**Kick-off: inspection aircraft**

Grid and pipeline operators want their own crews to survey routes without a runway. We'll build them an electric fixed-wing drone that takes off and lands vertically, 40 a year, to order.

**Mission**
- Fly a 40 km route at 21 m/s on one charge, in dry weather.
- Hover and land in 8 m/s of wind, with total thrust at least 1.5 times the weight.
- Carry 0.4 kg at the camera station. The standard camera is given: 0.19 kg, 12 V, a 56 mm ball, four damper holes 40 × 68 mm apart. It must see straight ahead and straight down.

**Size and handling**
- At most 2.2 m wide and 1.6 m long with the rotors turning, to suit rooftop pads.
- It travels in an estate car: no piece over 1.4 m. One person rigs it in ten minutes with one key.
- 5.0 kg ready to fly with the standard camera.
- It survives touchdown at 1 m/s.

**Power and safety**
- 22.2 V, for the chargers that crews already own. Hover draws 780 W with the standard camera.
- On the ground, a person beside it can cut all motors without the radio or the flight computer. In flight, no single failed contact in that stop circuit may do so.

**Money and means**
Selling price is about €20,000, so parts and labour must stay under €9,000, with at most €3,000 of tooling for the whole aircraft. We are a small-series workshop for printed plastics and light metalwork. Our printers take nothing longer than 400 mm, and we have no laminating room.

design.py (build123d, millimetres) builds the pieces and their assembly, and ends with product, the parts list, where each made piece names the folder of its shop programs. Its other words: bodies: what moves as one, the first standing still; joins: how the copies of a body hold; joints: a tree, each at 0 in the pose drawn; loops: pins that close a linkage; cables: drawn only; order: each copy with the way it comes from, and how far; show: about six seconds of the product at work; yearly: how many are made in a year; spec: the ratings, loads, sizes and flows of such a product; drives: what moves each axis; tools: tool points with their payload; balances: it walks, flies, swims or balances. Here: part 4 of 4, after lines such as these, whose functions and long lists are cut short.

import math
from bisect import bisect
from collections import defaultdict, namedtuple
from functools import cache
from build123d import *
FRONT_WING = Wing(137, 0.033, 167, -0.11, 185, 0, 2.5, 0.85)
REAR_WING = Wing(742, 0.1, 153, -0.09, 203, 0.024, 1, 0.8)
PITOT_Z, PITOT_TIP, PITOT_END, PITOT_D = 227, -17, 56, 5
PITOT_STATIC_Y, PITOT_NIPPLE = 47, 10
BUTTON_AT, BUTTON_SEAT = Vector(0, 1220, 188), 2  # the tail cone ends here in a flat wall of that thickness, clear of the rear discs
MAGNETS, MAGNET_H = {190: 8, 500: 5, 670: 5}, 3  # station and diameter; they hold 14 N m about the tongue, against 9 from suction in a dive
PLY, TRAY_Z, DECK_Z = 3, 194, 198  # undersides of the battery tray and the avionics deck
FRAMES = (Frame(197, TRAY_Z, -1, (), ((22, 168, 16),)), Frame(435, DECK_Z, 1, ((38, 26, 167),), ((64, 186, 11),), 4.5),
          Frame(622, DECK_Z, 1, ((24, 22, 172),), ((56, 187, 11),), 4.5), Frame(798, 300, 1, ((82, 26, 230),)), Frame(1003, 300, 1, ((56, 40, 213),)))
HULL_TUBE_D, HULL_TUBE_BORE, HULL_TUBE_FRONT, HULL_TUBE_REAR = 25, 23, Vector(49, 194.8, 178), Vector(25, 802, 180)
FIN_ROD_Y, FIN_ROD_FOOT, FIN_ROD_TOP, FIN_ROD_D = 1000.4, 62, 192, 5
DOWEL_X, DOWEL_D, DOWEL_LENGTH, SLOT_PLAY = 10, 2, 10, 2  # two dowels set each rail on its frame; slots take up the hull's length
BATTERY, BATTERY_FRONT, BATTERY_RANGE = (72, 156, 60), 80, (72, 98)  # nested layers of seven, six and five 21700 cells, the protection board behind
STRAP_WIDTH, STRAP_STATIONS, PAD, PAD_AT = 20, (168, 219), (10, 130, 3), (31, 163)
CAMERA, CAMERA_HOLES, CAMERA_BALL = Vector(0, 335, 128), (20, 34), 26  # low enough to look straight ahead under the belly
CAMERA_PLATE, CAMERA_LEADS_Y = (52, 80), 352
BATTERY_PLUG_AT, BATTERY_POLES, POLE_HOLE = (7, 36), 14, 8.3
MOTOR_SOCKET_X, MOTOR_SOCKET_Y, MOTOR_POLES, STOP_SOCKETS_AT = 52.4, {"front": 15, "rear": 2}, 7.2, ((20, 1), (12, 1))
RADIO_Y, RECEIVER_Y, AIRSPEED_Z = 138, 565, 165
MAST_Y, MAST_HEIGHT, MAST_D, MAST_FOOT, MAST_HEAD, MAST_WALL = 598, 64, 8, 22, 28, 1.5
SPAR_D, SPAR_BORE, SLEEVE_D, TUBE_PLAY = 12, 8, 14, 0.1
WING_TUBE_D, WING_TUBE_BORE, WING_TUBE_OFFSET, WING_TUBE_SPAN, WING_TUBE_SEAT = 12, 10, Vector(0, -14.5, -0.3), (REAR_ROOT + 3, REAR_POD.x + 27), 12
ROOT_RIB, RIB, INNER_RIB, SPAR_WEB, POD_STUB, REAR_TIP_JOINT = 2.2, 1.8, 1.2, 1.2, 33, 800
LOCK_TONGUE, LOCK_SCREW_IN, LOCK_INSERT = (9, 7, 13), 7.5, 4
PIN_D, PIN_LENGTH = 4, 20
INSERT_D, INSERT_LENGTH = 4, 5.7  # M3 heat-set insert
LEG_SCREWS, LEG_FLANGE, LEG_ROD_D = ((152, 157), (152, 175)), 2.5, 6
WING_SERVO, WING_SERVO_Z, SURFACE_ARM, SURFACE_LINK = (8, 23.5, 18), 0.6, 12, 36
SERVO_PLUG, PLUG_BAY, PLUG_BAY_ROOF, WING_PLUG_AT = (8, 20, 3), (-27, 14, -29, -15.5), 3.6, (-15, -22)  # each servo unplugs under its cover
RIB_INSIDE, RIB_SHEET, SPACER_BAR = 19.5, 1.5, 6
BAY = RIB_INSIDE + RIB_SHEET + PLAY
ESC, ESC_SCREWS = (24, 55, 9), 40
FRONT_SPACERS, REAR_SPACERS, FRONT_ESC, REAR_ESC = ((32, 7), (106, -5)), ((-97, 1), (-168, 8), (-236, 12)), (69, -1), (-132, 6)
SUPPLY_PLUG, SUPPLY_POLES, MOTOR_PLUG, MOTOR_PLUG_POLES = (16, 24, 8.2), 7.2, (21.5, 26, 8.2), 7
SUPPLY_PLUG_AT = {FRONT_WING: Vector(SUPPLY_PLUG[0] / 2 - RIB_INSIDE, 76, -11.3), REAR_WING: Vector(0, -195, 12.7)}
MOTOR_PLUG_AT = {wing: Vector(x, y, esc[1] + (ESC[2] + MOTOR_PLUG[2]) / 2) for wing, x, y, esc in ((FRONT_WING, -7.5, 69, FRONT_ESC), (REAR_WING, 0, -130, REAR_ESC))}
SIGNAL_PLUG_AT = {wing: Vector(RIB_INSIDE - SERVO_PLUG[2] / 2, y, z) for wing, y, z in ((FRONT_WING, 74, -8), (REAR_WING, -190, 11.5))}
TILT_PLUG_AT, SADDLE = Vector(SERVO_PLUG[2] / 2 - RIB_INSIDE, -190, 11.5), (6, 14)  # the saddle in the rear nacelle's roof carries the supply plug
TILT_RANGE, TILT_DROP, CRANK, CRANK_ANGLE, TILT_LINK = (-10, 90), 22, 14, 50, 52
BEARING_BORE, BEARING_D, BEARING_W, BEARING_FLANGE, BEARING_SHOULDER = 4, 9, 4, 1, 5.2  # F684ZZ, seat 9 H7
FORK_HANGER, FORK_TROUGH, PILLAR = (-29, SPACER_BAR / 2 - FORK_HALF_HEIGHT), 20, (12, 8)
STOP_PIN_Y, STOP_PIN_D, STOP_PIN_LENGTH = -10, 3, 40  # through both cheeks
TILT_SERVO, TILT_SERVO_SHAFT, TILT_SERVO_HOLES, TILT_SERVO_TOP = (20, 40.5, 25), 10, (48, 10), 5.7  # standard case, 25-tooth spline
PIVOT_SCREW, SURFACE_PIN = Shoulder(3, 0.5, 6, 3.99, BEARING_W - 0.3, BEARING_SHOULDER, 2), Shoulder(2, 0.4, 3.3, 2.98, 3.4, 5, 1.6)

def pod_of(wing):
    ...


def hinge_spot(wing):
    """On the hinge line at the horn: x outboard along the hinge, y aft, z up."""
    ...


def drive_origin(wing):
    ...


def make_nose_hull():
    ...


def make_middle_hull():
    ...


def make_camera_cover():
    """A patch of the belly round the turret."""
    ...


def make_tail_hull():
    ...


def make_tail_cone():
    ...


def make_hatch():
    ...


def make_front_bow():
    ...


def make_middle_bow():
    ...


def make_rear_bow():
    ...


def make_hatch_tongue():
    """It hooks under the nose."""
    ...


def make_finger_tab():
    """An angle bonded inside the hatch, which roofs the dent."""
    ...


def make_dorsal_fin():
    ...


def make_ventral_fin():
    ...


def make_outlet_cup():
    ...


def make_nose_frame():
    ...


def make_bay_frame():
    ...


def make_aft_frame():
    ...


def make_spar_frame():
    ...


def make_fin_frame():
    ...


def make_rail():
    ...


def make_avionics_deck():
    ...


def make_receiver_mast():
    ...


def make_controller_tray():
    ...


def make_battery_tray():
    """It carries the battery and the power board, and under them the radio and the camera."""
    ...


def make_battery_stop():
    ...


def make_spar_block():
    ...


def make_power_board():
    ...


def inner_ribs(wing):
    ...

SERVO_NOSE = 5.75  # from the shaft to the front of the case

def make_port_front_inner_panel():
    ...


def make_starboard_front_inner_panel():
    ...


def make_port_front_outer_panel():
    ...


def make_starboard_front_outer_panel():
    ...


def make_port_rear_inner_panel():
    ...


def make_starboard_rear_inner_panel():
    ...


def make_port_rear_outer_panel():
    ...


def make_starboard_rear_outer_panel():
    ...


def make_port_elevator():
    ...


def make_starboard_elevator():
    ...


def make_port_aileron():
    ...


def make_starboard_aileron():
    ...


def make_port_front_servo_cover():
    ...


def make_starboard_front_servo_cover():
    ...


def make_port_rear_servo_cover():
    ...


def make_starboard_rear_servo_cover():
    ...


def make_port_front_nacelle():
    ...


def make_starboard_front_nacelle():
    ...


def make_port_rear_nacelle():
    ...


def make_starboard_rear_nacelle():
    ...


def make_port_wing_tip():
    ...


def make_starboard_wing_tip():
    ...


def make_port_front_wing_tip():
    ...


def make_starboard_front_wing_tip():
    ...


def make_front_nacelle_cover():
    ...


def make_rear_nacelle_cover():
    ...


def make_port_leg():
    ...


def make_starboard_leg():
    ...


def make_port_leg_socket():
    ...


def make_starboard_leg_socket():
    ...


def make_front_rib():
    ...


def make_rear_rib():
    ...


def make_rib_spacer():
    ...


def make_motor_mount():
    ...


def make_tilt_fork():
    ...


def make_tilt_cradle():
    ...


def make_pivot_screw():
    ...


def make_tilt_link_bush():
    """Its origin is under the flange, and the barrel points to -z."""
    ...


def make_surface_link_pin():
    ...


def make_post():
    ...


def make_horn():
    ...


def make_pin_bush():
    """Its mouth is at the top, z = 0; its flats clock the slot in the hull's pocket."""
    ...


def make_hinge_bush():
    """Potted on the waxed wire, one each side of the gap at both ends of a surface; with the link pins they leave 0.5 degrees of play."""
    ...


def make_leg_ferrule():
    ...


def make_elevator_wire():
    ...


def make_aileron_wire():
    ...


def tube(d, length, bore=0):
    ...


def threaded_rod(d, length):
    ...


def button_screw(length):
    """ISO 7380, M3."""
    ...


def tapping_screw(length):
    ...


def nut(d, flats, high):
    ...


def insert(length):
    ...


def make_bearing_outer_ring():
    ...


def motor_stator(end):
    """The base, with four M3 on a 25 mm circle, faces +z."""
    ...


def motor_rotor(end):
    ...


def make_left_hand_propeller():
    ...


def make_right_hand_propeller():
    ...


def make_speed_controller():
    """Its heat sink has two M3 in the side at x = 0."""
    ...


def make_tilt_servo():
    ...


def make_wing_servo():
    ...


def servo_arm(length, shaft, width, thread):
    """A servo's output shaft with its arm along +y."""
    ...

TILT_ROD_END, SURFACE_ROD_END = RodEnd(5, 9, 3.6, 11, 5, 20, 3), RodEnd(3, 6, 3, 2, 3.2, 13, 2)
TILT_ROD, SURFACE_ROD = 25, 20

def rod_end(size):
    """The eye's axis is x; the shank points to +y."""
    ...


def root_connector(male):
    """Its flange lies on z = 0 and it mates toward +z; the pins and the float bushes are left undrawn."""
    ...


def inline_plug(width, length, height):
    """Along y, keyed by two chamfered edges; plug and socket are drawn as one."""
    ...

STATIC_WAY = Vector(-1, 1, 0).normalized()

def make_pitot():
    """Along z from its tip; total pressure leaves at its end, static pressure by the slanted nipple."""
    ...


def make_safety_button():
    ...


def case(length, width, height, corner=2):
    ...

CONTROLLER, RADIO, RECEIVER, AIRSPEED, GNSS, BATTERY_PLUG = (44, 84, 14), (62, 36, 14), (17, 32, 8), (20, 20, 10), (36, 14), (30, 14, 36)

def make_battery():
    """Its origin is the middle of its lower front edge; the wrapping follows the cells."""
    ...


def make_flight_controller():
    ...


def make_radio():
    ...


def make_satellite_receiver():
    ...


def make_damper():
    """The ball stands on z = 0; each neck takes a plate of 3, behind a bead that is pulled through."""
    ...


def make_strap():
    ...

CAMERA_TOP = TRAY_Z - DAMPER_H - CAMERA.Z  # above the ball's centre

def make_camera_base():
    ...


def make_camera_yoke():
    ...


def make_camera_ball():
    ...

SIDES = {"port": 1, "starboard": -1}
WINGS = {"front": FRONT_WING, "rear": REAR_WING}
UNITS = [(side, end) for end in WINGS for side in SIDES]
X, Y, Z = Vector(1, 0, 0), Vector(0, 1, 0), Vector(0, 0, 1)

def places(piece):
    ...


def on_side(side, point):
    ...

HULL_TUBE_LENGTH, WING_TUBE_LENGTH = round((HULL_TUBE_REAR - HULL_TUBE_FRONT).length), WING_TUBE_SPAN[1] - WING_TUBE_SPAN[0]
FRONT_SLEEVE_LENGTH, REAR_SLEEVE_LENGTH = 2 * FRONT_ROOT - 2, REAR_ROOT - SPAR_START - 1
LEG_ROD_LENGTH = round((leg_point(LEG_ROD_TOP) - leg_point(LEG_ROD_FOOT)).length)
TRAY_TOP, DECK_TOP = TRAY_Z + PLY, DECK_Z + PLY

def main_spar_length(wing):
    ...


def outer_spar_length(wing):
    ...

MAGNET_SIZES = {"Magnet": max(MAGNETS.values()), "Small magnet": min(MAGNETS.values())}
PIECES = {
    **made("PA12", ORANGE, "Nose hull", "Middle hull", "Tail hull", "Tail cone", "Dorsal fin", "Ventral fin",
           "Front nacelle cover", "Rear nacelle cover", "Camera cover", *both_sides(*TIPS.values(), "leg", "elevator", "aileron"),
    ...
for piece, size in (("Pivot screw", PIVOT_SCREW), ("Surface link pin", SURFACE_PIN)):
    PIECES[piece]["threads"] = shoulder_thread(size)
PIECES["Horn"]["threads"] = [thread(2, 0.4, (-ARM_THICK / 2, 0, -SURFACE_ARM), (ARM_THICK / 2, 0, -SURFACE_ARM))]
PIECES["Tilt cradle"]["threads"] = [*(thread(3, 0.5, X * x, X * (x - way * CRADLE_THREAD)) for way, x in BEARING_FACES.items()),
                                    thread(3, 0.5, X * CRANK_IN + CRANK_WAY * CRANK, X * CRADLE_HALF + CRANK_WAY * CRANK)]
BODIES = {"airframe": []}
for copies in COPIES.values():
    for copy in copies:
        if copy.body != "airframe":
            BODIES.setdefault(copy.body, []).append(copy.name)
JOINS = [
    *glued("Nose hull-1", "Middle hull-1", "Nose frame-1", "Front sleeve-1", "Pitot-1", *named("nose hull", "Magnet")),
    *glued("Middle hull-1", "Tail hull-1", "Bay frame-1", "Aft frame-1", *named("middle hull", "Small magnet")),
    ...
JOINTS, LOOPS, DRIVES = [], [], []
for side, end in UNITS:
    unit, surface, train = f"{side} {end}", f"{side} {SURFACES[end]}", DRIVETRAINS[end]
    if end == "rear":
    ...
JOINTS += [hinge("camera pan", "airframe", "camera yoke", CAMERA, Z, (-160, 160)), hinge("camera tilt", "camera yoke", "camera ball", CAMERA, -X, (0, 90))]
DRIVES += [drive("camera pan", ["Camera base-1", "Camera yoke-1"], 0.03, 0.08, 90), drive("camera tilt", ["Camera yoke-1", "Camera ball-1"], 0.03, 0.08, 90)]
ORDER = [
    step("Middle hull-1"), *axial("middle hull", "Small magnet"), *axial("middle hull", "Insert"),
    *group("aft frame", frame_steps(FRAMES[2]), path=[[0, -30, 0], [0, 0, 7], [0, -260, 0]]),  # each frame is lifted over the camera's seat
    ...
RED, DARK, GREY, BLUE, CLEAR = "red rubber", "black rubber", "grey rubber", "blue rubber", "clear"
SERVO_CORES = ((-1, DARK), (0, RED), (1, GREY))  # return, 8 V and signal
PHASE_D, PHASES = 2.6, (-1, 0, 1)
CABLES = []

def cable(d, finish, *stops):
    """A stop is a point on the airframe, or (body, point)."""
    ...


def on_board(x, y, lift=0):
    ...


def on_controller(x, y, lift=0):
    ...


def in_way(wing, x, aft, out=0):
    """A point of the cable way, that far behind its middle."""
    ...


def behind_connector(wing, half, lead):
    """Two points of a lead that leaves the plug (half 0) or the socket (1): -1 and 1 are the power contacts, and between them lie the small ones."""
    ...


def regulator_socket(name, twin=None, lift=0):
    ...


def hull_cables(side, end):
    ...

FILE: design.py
def front_drive_leads(side, at, inner):
    """The wing's pair makes a service loop of 200 under the controller, and the motor's leads one of 100 beside it."""
    sign, supply, signal, motor = SIDES[side], SUPPLY_PLUG_AT[FRONT_WING], SIGNAL_PLUG_AT[FRONT_WING], MOTOR_PLUG_AT[FRONT_WING]
    (esc_y, esc_z), (spacer_y, _), half = FRONT_ESC, FRONT_SPACERS[1], SUPPLY_PLUG[1] / 2
    for k, finish in enumerate((RED, DARK)):
        pole, lane = supply + X * (SUPPLY_POLES * (0.5 - k)), 13.2 + 3.3 * k
        turn = (lane - pole.X) / 2
        cable(3, finish, *inner(-7.5 + 3.5 * k, 2 * k - 1), at(-7 * sign + 2, 141 + 3.5 * k, 2), at(5 - sign + 4 * k, 127 + k, -7), at(lane, spacer_y, -12.5),
              at(lane, 58, -14), at(lane - turn, 57 - turn, -13), at(*pole - Y * (half + 6)), at(*pole - Y * half))
        cable(3, finish, at(*pole + Y * half), at(-lane, spacer_y, -13.8), at(-lane, spacer_y + 9, -5), at(-lane, spacer_y, 3.6), at(-lane, esc_y + ESC[1] / 2, 1.5))
    half = SERVO_PLUG[1] / 2
    cable(1.6, GREY, *inner(0, 0), at(-5 * sign + 4, 148, 3), at(12 - sign, 130, -4), at(17.5, spacer_y, -9.4), at(*signal + Y * half))
    cable(1.6, GREY, at(*signal - Y * half), at(15, 55, -7), at(ESC[0] - RIB_INSIDE, 50, esc_z - 3))
    cable(1.4, GREY, at(-14, math.sqrt(20 ** 2 - 14 ** 2), -2.5), at(-15, 30, -2), at(-15, esc_y - ESC[1] / 2, esc_z))  # index sensor
    for lane in PHASES:
        x, pole = 15 + lane * (PHASE_D + 0.2), motor + Vector(-lane * MOTOR_PLUG_POLES, MOTOR_PLUG[1] / 2, 0)
        cable(PHASE_D, DARK, at(x, math.sqrt(20 ** 2 - x ** 2), -2.5), at(x, 32, -1), at(x, 62, 0), at(x, pole.Y, 0.5),
              at((x + pole.X) / 2, pole.Y + 1.5 + (x - pole.X) / 2, 6), at(*pole))


def rear_drive_leads(side, at, inner):
    sign, supply, signal, motor = SIDES[side], SUPPLY_PLUG_AT[REAR_WING], SIGNAL_PLUG_AT[REAR_WING], MOTOR_PLUG_AT[REAR_WING]
    (esc_y, esc_z), (spacer_y, _), half, carrier = REAR_ESC, REAR_SPACERS[1], SUPPLY_PLUG[1] / 2, f"{side} cradle"
    esc_top = esc_z + ESC[2] / 2
    for k, finish in enumerate((RED, DARK)):
        pole = supply + X * (sign * SUPPLY_POLES * (0.5 - k))
        cable(3, finish, *inner(-7.5 + 3.5 * k, 2 * k - 1), at(pole.X - 5 * sign, -225 + 3 * k, 17.5), at(*pole - Y * half))
        cable(3, finish, at(*pole + Y * half), at(pole.X * 0.47, spacer_y, 13), at(pole.X * 0.47, esc_y - 23, esc_top + 1))  # between the hangers
    half = SERVO_PLUG[1] / 2
    cable(1.6, GREY, *inner(0, 0), at(6 * sign + 6, -218, 19), at(16.5, -209, 13.5), at(*signal - Y * half))
    cable(1.6, GREY, at(*signal + Y * half), at(16, spacer_y, 12.5), at(13, -157, 10), at(ESC[0] - RIB_INSIDE, -150, esc_z))
    for lane in PHASES:
        # Tied at the spacer and on the cradle, the leads lie free for 100 mm between; they take up the tilt's 14 mm by bowing sideways at R15
        x, pole = lane * (PHASE_D + 0.2), motor + Vector(lane * MOTOR_PLUG_POLES, MOTOR_PLUG[1] / 2, 0)
        cable(PHASE_D, DARK, at(*pole), at(x / 2, -97, 13.5 + 2.4 * (not lane)), at(x - 3, -76, 16), at(x - 10, -50, 16), at(x - 11.5, FORK_HANGER[0], 14.5),
              (carrier, at(x - 4, 6.9, 4)), (carrier, at(x - 3, 11, -4)), (carrier, at(x - 1, 16, -13)), (carrier, at(x, 17, -TILT_DROP)))
    for lane, finish in SERVO_CORES:
        pole = TILT_PLUG_AT + Z * (2.5 * lane)
        cable(1.5, finish, *(p + Z * 1.55 * lane for p in inner(3.2, 0.3)), at(-7 * sign - 6, -215, 20 + 1.55 * lane), at(-16, -207, 14 + 2 * lane),
              at(*pole - Y * half))
        cable(1.5, finish, at(*pole + Y * half), *(at(-15.5 + 1.55 * lane, y, z) for y, z in ((-169, 15), (-155, 15), (-100, 13.5), (-78, TILT_SERVO[0] / 2))))


def wing_cables(side, end):
    wing, pod, origin = WINGS[end], pod_of(WINGS[end]).x, on_side(side, drive_origin(WINGS[end]))
    at = lambda x, y, z: origin + (x, y, z)
    inner = lambda aft, lead: [on_side(side, p) for p in (*behind_connector(wing, 0, lead),
                                                          *(in_way(wing, x, aft) for x in (*inner_ribs(wing), pod - POD_STUB, pod - BAY)))]
    (front_drive_leads if end == "front" else rear_drive_leads)(side, at, inner)
    for lane in PHASES:  # from the controller's pads to the motor's plug
        pole = MOTOR_PLUG_AT[wing] + Vector(lane * MOTOR_PLUG_POLES, -MOTOR_PLUG[1] / 2, 0)
        cable(PHASE_D, DARK, at(min(pole.X, 3), pole.Y - 9, pole.Z - MOTOR_PLUG[2] / 2), at(*pole))
    hinge_at = lambda x, y, z: on_side(side, (hinge_spot(wing) * Pos(x, y, z)).position)
    (x, y), z, half = WING_PLUG_AT, PLUG_BAY_ROOF - SERVO_PLUG[2] / 2, SERVO_PLUG[1] / 2
    for lane, finish in SERVO_CORES:
        cable(1.1, finish, *(p + Z * 1.15 * lane for p in (*inner(6, -0.3), *(on_side(side, in_way(wing, pod + POD_STUB + u, 4)) for u in (-7, 4)))),
              hinge_at(x - half - 10, y + 2.5 * lane, z), hinge_at(x - half, y + 2.5 * lane, z))
        cable(1.1, finish, hinge_at(x + half, y + 2.5 * lane, z), hinge_at(0, -18, 1.15 * lane), hinge_at(6, -16.4, 1.15 * lane),
              hinge_at(12, -SURFACE_LINK - SERVO_NOSE + WING_SERVO[1], 1.15 * lane))


for side, end in UNITS:
    hull_cables(side, end)
    wing_cables(side, end)
for pole, finish in ((-1, RED), (1, DARK)):
    plug = on_board(BATTERY_PLUG_AT[0] + pole * BATTERY_POLES / 2, BATTERY_PLUG_AT[1], BATTERY_PLUG[2])
    cable(6, finish, (plug.X, BATTERY_FRONT + BATTERY[1], 238), (plug.X, 272, 246), (plug.X, 322, 283), plug + (0, -1, 14), plug)
start = regulator_socket("avionics")
cable(2.4, GREY, start, start + Z * 22, (19, 445, 256), on_controller(13, -26, 16), on_controller(13, -26))
CAMERA_PLUG_Z, RADIO_Z, LOW = CAMERA.Z + CAMERA_TOP, TRAY_Z - RADIO[2] / 2, TRAY_TOP + 6
for twin, ending in enumerate(([(-27, 338, LOW), (-42, 320, LOW), (-43, 185, LOW), (-44, 152, 194), (-RADIO[0] / 2, RADIO_Y + 8, RADIO_Z)],
                               [(-12, 366, LOW + 2), (-3, CAMERA_LEADS_Y + 3, TRAY_TOP), (-3, CAMERA_LEADS_Y + 2, CAMERA_PLUG_Z)])):
    start = regulator_socket("payload", twin)  # the payload's supply turns back under the board
    cable(2, BLUE, start, start + Z * 10, start + (0, 7, 17), start + (0, 14, 8), (start.X, 426, LOW + 4), (start.X, 410, LOW), (start.X, 380, LOW), *ending)
cable(2.4, GREY, (3, CAMERA_LEADS_Y, CAMERA_PLUG_Z), (3, CAMERA_LEADS_Y - 1, TRAY_TOP), (14, 338, LOW + 1), (41, 322, LOW), (42, 185, LOW), (44, 152, 194),
      (RADIO[0] / 2, RADIO_Y + 8, RADIO_Z))
cable(2, GREY, on_controller(0, -36), on_controller(0, -36, 6), (-8, 450, 238), (-26, 438, 218), (-44, 420, LOW + 2), (-46, 380, LOW), (-46, 185, LOW),
      (-46, 138, 195), (-RADIO[0] / 2, RADIO_Y - 8, RADIO_Z))
cable(2, GREY, on_controller(0, 26), on_controller(0, 26, 10), (0, 540, 240), (0, 556, 224), (0, RECEIVER_Y - 4, DECK_TOP + RECEIVER[2]))
cable(2, GREY, on_controller(0, 36), on_controller(0, 36, 18), (0, 560, 266), (0, MAST_Y - GNSS[0] / 2, DECK_TOP + MAST_HEIGHT + 4))
cable(1.6, GREY, on_controller(-13, -26), on_controller(-13, -26, 14), (4, 452, 248), (30, 438, 218), (44, 420, LOW + 2), (45, 380, LOW), (45, 205, LOW),
      (46, 176, 197), (38, 168, 180), (24, 178, 168), (AIRSPEED[0] / 2, FRAMES[0].y - AIRSPEED[2] / 2, AIRSPEED_Z))
gates = [on_board(*at) for at in STOP_SOCKETS_AT]
for x, first in ((-2.5, [gates[0], gates[0] + Z * 16, (-20, 410, 252), (-34, 460, 244), (-34, 560, 222)]),
                 (0, [gates[1], gates[1] + Z * 16, (-16, 410, 252), (-30, 460, 244), (-30, 560, 222)]),
                 (2.5, [on_controller(-13, 26), on_controller(-13, 26, 14), (-22, 552, 240)])):  # the last feeds the lamp
    cable(1.6, GREY, *first, (x - 22, 640, 222), (x, 740, 232), (x + 12, 799, 232), (x + 14, 1004, 210), (x, BUTTON_AT.Y - 40, BUTTON_AT.Z),
          BUTTON_AT + (x, -14, 0))
for way in (1, -1):  # two cords, slack through the hollow of a ball and round the plates' edges, keep the camera if the balls let go
    x, y = (way * v for v in CAMERA_HOLES)
    cable(1.2, DARK, *((u, CAMERA.Y + v, z) for u, v, z in ((x, y, 189), (x, y, 199), (x * 0.8, y * 1.2, 202), (x / 2, way * 49, 196),
                                                            (x / 2, way * 49, 183), (x * 0.8, y * 1.2, 176), (x, y, 179), (x, y, 188))))
for way, nipple, bend in ((1, (0, PITOT_END, PITOT_Z), (8, 64, 225)),  # hoses of total and static pressure
                          (-1, Vector(0, PITOT_STATIC_Y, PITOT_Z) + STATIC_WAY * PITOT_NIPPLE, (-13, 61, 225))):
    cable(3, CLEAR, nipple, bend, (25 * way, 64, 219), (33.5 * way, 64, 203), (32 * way, 68, 189), (19 * way, 84, 178), (7 * way, 118, 173),
          (5 * way, FRAMES[0].y - AIRSPEED[2], AIRSPEED_Z))


def pose(front, rear, tilt=0, elevator=0, aileron=0, pan=0, look=0):
    """Turns of the front and rear rotors, and degrees of the other axes."""
    return {"camera pan": pan, "camera tilt": look, **{name: value for side, sign in SIDES.items() for name, value in (
        (f"{side} front rotor", 360 * front), (f"{side} rear rotor", 360 * rear), (f"{side} tilt", tilt),
        (f"{side} elevator", elevator), (f"{side} aileron", sign * aileron))}}


SHOW = [{"move": pose(3, 3, look=45), "seconds": 1.2, "steady": True},
        {"move": pose(6, 7, 90, 15, look=60), "seconds": 1.5, "steady": True},
        {"move": pose(6, 10, 90, -15, 20, 90, 30), "seconds": 1, "steady": True},
        {"move": pose(6, 13, 90, 0, -20, -90, 60), "seconds": 1, "steady": True},
        {"move": pose(9, 17), "seconds": 1.5, "steady": True}]


if __name__ == "__main__":
    assembly = Compound(children=[
        places("Nose hull")[0] * make_nose_hull(),  # Nose hull-1
        places("Middle hull")[0] * make_middle_hull(),  # Middle hull-1
        places("Tail hull")[0] * make_tail_hull(),  # Tail hull-1
        places("Tail cone")[0] * make_tail_cone(),  # Tail cone-1
        places("Dorsal fin")[0] * make_dorsal_fin(),  # Dorsal fin-1
        places("Ventral fin")[0] * make_ventral_fin(),  # Ventral fin-1
        *[place * make_front_nacelle_cover() for place in places("Front nacelle cover")],  # Front nacelle cover
        *[place * make_rear_nacelle_cover() for place in places("Rear nacelle cover")],  # Rear nacelle cover
        places("Port wing tip")[0] * make_port_wing_tip(),  # Port wing tip-1
        places("Starboard wing tip")[0] * make_starboard_wing_tip(),  # Starboard wing tip-1
        places("Port front wing tip")[0] * make_port_front_wing_tip(),  # Port front wing tip-1
        places("Starboard front wing tip")[0] * make_starboard_front_wing_tip(),  # Starboard front wing tip-1
        places("Port leg")[0] * make_port_leg(),  # Port leg-1
        places("Starboard leg")[0] * make_starboard_leg(),  # Starboard leg-1
        places("Port elevator")[0] * make_port_elevator(),  # Port elevator-1
        places("Starboard elevator")[0] * make_starboard_elevator(),  # Starboard elevator-1
        places("Port aileron")[0] * make_port_aileron(),  # Port aileron-1
        places("Starboard aileron")[0] * make_starboard_aileron(),  # Starboard aileron-1
        places("Port front inner panel")[0] * make_port_front_inner_panel(),  # Port front inner panel-1
        places("Starboard front inner panel")[0] * make_starboard_front_inner_panel(),  # Starboard front inner panel-1
        places("Port front outer panel")[0] * make_port_front_outer_panel(),  # Port front outer panel-1
        places("Starboard front outer panel")[0] * make_starboard_front_outer_panel(),  # Starboard front outer panel-1
        places("Port front nacelle")[0] * make_port_front_nacelle(),  # Port front nacelle-1
        places("Starboard front nacelle")[0] * make_starboard_front_nacelle(),  # Starboard front nacelle-1
        places("Port front servo cover")[0] * make_port_front_servo_cover(),  # Port front servo cover-1
        places("Starboard front servo cover")[0] * make_starboard_front_servo_cover(),  # Starboard front servo cover-1
        places("Port rear inner panel")[0] * make_port_rear_inner_panel(),  # Port rear inner panel-1
        places("Starboard rear inner panel")[0] * make_starboard_rear_inner_panel(),  # Starboard rear inner panel-1
        places("Port rear outer panel")[0] * make_port_rear_outer_panel(),  # Port rear outer panel-1
        places("Starboard rear outer panel")[0] * make_starboard_rear_outer_panel(),  # Starboard rear outer panel-1
        places("Port rear nacelle")[0] * make_port_rear_nacelle(),  # Port rear nacelle-1
        places("Starboard rear nacelle")[0] * make_starboard_rear_nacelle(),  # Starboard rear nacelle-1
        places("Port rear servo cover")[0] * make_port_rear_servo_cover(),  # Port rear servo cover-1
        places("Starboard rear servo cover")[0] * make_starboard_rear_servo_cover(),  # Starboard rear servo cover-1
        places("Hatch")[0] * make_hatch(),  # Hatch-1
        places("Outlet cup")[0] * make_outlet_cup(),  # Outlet cup-1
        places("Front bow")[0] * make_front_bow(),  # Front bow-1
        places("Middle bow")[0] * make_middle_bow(),  # Middle bow-1
        places("Rear bow")[0] * make_rear_bow(),  # Rear bow-1
        places("Hatch tongue")[0] * make_hatch_tongue(),  # Hatch tongue-1
        places("Finger tab")[0] * make_finger_tab(),  # Finger tab-1
        places("Camera cover")[0] * make_camera_cover(),  # Camera cover-1
        places("Receiver mast")[0] * make_receiver_mast(),  # Receiver mast-1
        places("Nose frame")[0] * make_nose_frame(),  # Nose frame-1
        places("Bay frame")[0] * make_bay_frame(),  # Bay frame-1
        places("Aft frame")[0] * make_aft_frame(),  # Aft frame-1
        places("Spar frame")[0] * make_spar_frame(),  # Spar frame-1

        places("Fin frame")[0] * make_fin_frame(),  # Fin frame-1
        places("Avionics deck")[0] * make_avionics_deck(),  # Avionics deck-1
        places("Controller tray")[0] * make_controller_tray(),  # Controller tray-1
        places("Battery tray")[0] * make_battery_tray(),  # Battery tray-1
        *[place * make_battery_stop() for place in places("Battery stop")],  # Battery stop
        *[place * make_rail() for place in places("Rail")],  # Rail
        places("Spar block")[0] * make_spar_block(),  # Spar block-1
        *[place * make_rib_spacer() for place in places("Rib spacer")],  # Rib spacer
        *[place * make_post() for place in places("Post")],  # Post
        *[place * make_horn() for place in places("Horn")],  # Horn
        *[place * make_pin_bush() for place in places("Pin bush")],  # Pin bush
        *[place * make_hinge_bush() for place in places("Hinge bush")],  # Hinge bush
        *[place * make_leg_ferrule() for place in places("Leg ferrule")],  # Leg ferrule
        places("Port leg socket")[0] * make_port_leg_socket(),  # Port leg socket-1
        places("Starboard leg socket")[0] * make_starboard_leg_socket(),  # Starboard leg socket-1
        *[place * make_front_rib() for place in places("Front rib")],  # Front rib
        *[place * make_rear_rib() for place in places("Rear rib")],  # Rear rib
        *[place * make_motor_mount() for place in places("Motor mount")],  # Motor mount
        *[place * make_tilt_fork() for place in places("Tilt fork")],  # Tilt fork
        *[place * make_tilt_cradle() for place in places("Tilt cradle")],  # Tilt cradle
        *[place * make_pivot_screw() for place in places("Pivot screw")],  # Pivot screw
        *[place * make_tilt_link_bush() for place in places("Tilt link bush")],  # Tilt link bush
        *[place * make_surface_link_pin() for place in places("Surface link pin")],  # Surface link pin
        *[place * make_elevator_wire() for place in places("Elevator wire")],  # Elevator wire
        *[place * make_aileron_wire() for place in places("Aileron wire")],  # Aileron wire
        places("Power board")[0] * make_power_board(),  # Power board-1
        *[place * tube(HULL_TUBE_D, HULL_TUBE_LENGTH, HULL_TUBE_BORE) for place in places("Hull torque tube")],  # Hull torque tube
        *[place * tube(WING_TUBE_D, WING_TUBE_LENGTH, WING_TUBE_BORE) for place in places("Wing torque tube")],  # Wing torque tube
        places("Front sleeve")[0] * tube(SLEEVE_D, FRONT_SLEEVE_LENGTH, SPAR_D),  # Front sleeve-1
        *[place * tube(SLEEVE_D, REAR_SLEEVE_LENGTH, SPAR_D) for place in places("Rear sleeve")],  # Rear sleeve
        *[place * tube(SPAR_D - TUBE_PLAY, main_spar_length(FRONT_WING), SPAR_BORE) for place in places("Front main spar")],  # Front main spar
        *[place * tube(SPAR_D - TUBE_PLAY, main_spar_length(REAR_WING), SPAR_BORE) for place in places("Rear main spar")],  # Rear main spar
        *[place * tube(SPAR_BORE - TUBE_PLAY, outer_spar_length(FRONT_WING), 6) for place in places("Front outer spar")],  # Front outer spar
        *[place * tube(SPAR_BORE - TUBE_PLAY, outer_spar_length(REAR_WING), 6) for place in places("Rear outer spar")],  # Rear outer spar
        places("Fin rod")[0] * tube(FIN_ROD_D, FIN_ROD_TOP - FIN_ROD_FOOT),  # Fin rod-1
        *[place * tube(LEG_ROD_D, LEG_ROD_LENGTH) for place in places("Leg rod")],  # Leg rod
        *[place * motor_stator("rear") for place in places("Motor stator")],  # Motor stator
        *[place * motor_rotor("rear") for place in places("Motor rotor")],  # Motor rotor
        *[place * motor_stator("front") for place in places("Lift motor stator")],  # Lift motor stator
        *[place * motor_rotor("front") for place in places("Lift motor rotor")],  # Lift motor rotor
        *[place * make_right_hand_propeller() for place in places("Right-hand propeller")],  # Right-hand propeller
        *[place * make_left_hand_propeller() for place in places("Left-hand propeller")],  # Left-hand propeller
        *[place * make_speed_controller() for place in places("Speed controller")],  # Speed controller
        *[place * make_speed_controller() for place in places("Lift controller")],  # Lift controller
        *[place * inline_plug(*SUPPLY_PLUG) for place in places("Supply plug")],  # Supply plug
        *[place * inline_plug(*MOTOR_PLUG) for place in places("Motor plug")],  # Motor plug
        *[place * make_tilt_servo() for place in places("Tilt servo")],  # Tilt servo
        *[place * servo_arm(CRANK, 6, 8, 3) for place in places("Tilt servo arm")],  # Tilt servo arm
        *[place * make_wing_servo() for place in places("Wing servo")],  # Wing servo
        *[place * servo_arm(SURFACE_ARM, 4, 5.6, SURFACE_PIN.thread) for place in places("Wing servo arm")],  # Wing servo arm
        *[place * rod_end(TILT_ROD_END) for place in places("Tilt rod end")],  # Tilt rod end
        *[place * rod_end(SURFACE_ROD_END) for place in places("Surface rod end")],  # Surface rod end
        *[place * threaded_rod(3, TILT_ROD) for place in places("Tilt rod")],  # Tilt rod
        *[place * threaded_rod(2, SURFACE_ROD) for place in places("Surface rod")],  # Surface rod
        *[place * nut(3, 5.5, 2.4) for place in places("Tilt rod nut")],  # Tilt rod nut
        *[place * nut(2, 4, 1.6) for place in places("Surface rod nut")],  # Surface rod nut
        *[place * make_bearing_outer_ring() for place in places("Bearing outer ring")],  # Bearing outer ring
        *[place * tube(BEARING_SHOULDER, BEARING_W, BEARING_BORE) for place in places("Bearing inner ring")],  # Bearing inner ring
        *[place * root_connector(True) for place in places("Root plug")],  # Root plug
        *[place * root_connector(False) for place in places("Root socket")],  # Root socket
        places("Battery")[0] * make_battery(),  # Battery-1
        places("Battery socket")[0] * case(*BATTERY_PLUG),  # Battery socket-1
        *[place * case(*PAD) for place in places("Battery pad")],  # Battery pad
        *[place * make_strap() for place in places("Strap")],  # Strap
        places("Flight controller")[0] * make_flight_controller(),  # Flight controller-1
        places("Radio")[0] * make_radio(),  # Radio-1
        places("Control receiver")[0] * case(*RECEIVER),  # Control receiver-1
        places("Satellite receiver")[0] * make_satellite_receiver(),  # Satellite receiver-1
        places("Airspeed sensor")[0] * case(*AIRSPEED),  # Airspeed sensor-1
        places("Pitot")[0] * make_pitot(),  # Pitot-1
        places("Safety button")[0] * make_safety_button(),  # Safety button-1
        places("Button nut")[0] * nut(8, 13, 4),  # Button nut-1
        places("Camera base")[0] * make_camera_base(),  # Camera base-1
        places("Camera yoke")[0] * make_camera_yoke(),  # Camera yoke-1
        places("Camera ball")[0] * make_camera_ball(),  # Camera ball-1
        *[place * make_damper() for place in places("Damper")],  # Damper
        *[place * tube(MAGNET_SIZES["Magnet"], MAGNET_H) for place in places("Magnet")],  # Magnet
        *[place * tube(MAGNET_SIZES["Small magnet"], MAGNET_H) for place in places("Small magnet")],  # Small magnet
        *[place * tube(DOWEL_D, DOWEL_LENGTH) for place in places("Rail dowel")],  # Rail dowel
        *[place * case(*SERVO_PLUG, 0.5) for place in places("Servo plug")],  # Servo plug
        *[place * tube(PIN_D, PIN_LENGTH) for place in places("Alignment pin")],  # Alignment pin
        *[place * tube(STOP_PIN_D, STOP_PIN_LENGTH) for place in places("Stop pin")],  # Stop pin
        *[place * insert(INSERT_LENGTH) for place in places("Insert")],  # Insert
        *[place * insert(LOCK_INSERT) for place in places("Lock insert")],  # Lock insert
        *[place * tapping_screw(9.5) for place in places("Tapping screw")],  # Tapping screw
        *[place * tapping_screw(6.5) for place in places("Tip screw")],  # Tip screw
        *[place * button_screw(6) for place in places("Screw M3x6")],  # Screw M3x6
        *[place * button_screw(8) for place in places("Screw M3x8")],  # Screw M3x8
        *[place * button_screw(12) for place in places("Screw M3x12")],  # Screw M3x12
    ])

product = {
    "name": "Tandem-wing VTOL inspection drone",
    "yearly": 40,
    "pieces": PIECES,
    "bodies": BODIES,
    "joins": JOINS,
    "joints": JOINTS,
    "loops": LOOPS,
    "drives": DRIVES,
    "tools": [{"on": "Battery tray-1", "at": list(CAMERA), "payload_kg": 0.4}],
    "balances": True,
    "cables": CABLES,
    "order": ORDER,
    "show": SHOW,
    # The power is that of hover.
    "spec": {"grams": 5000, "volts": 22.2, "watts": 780},
}
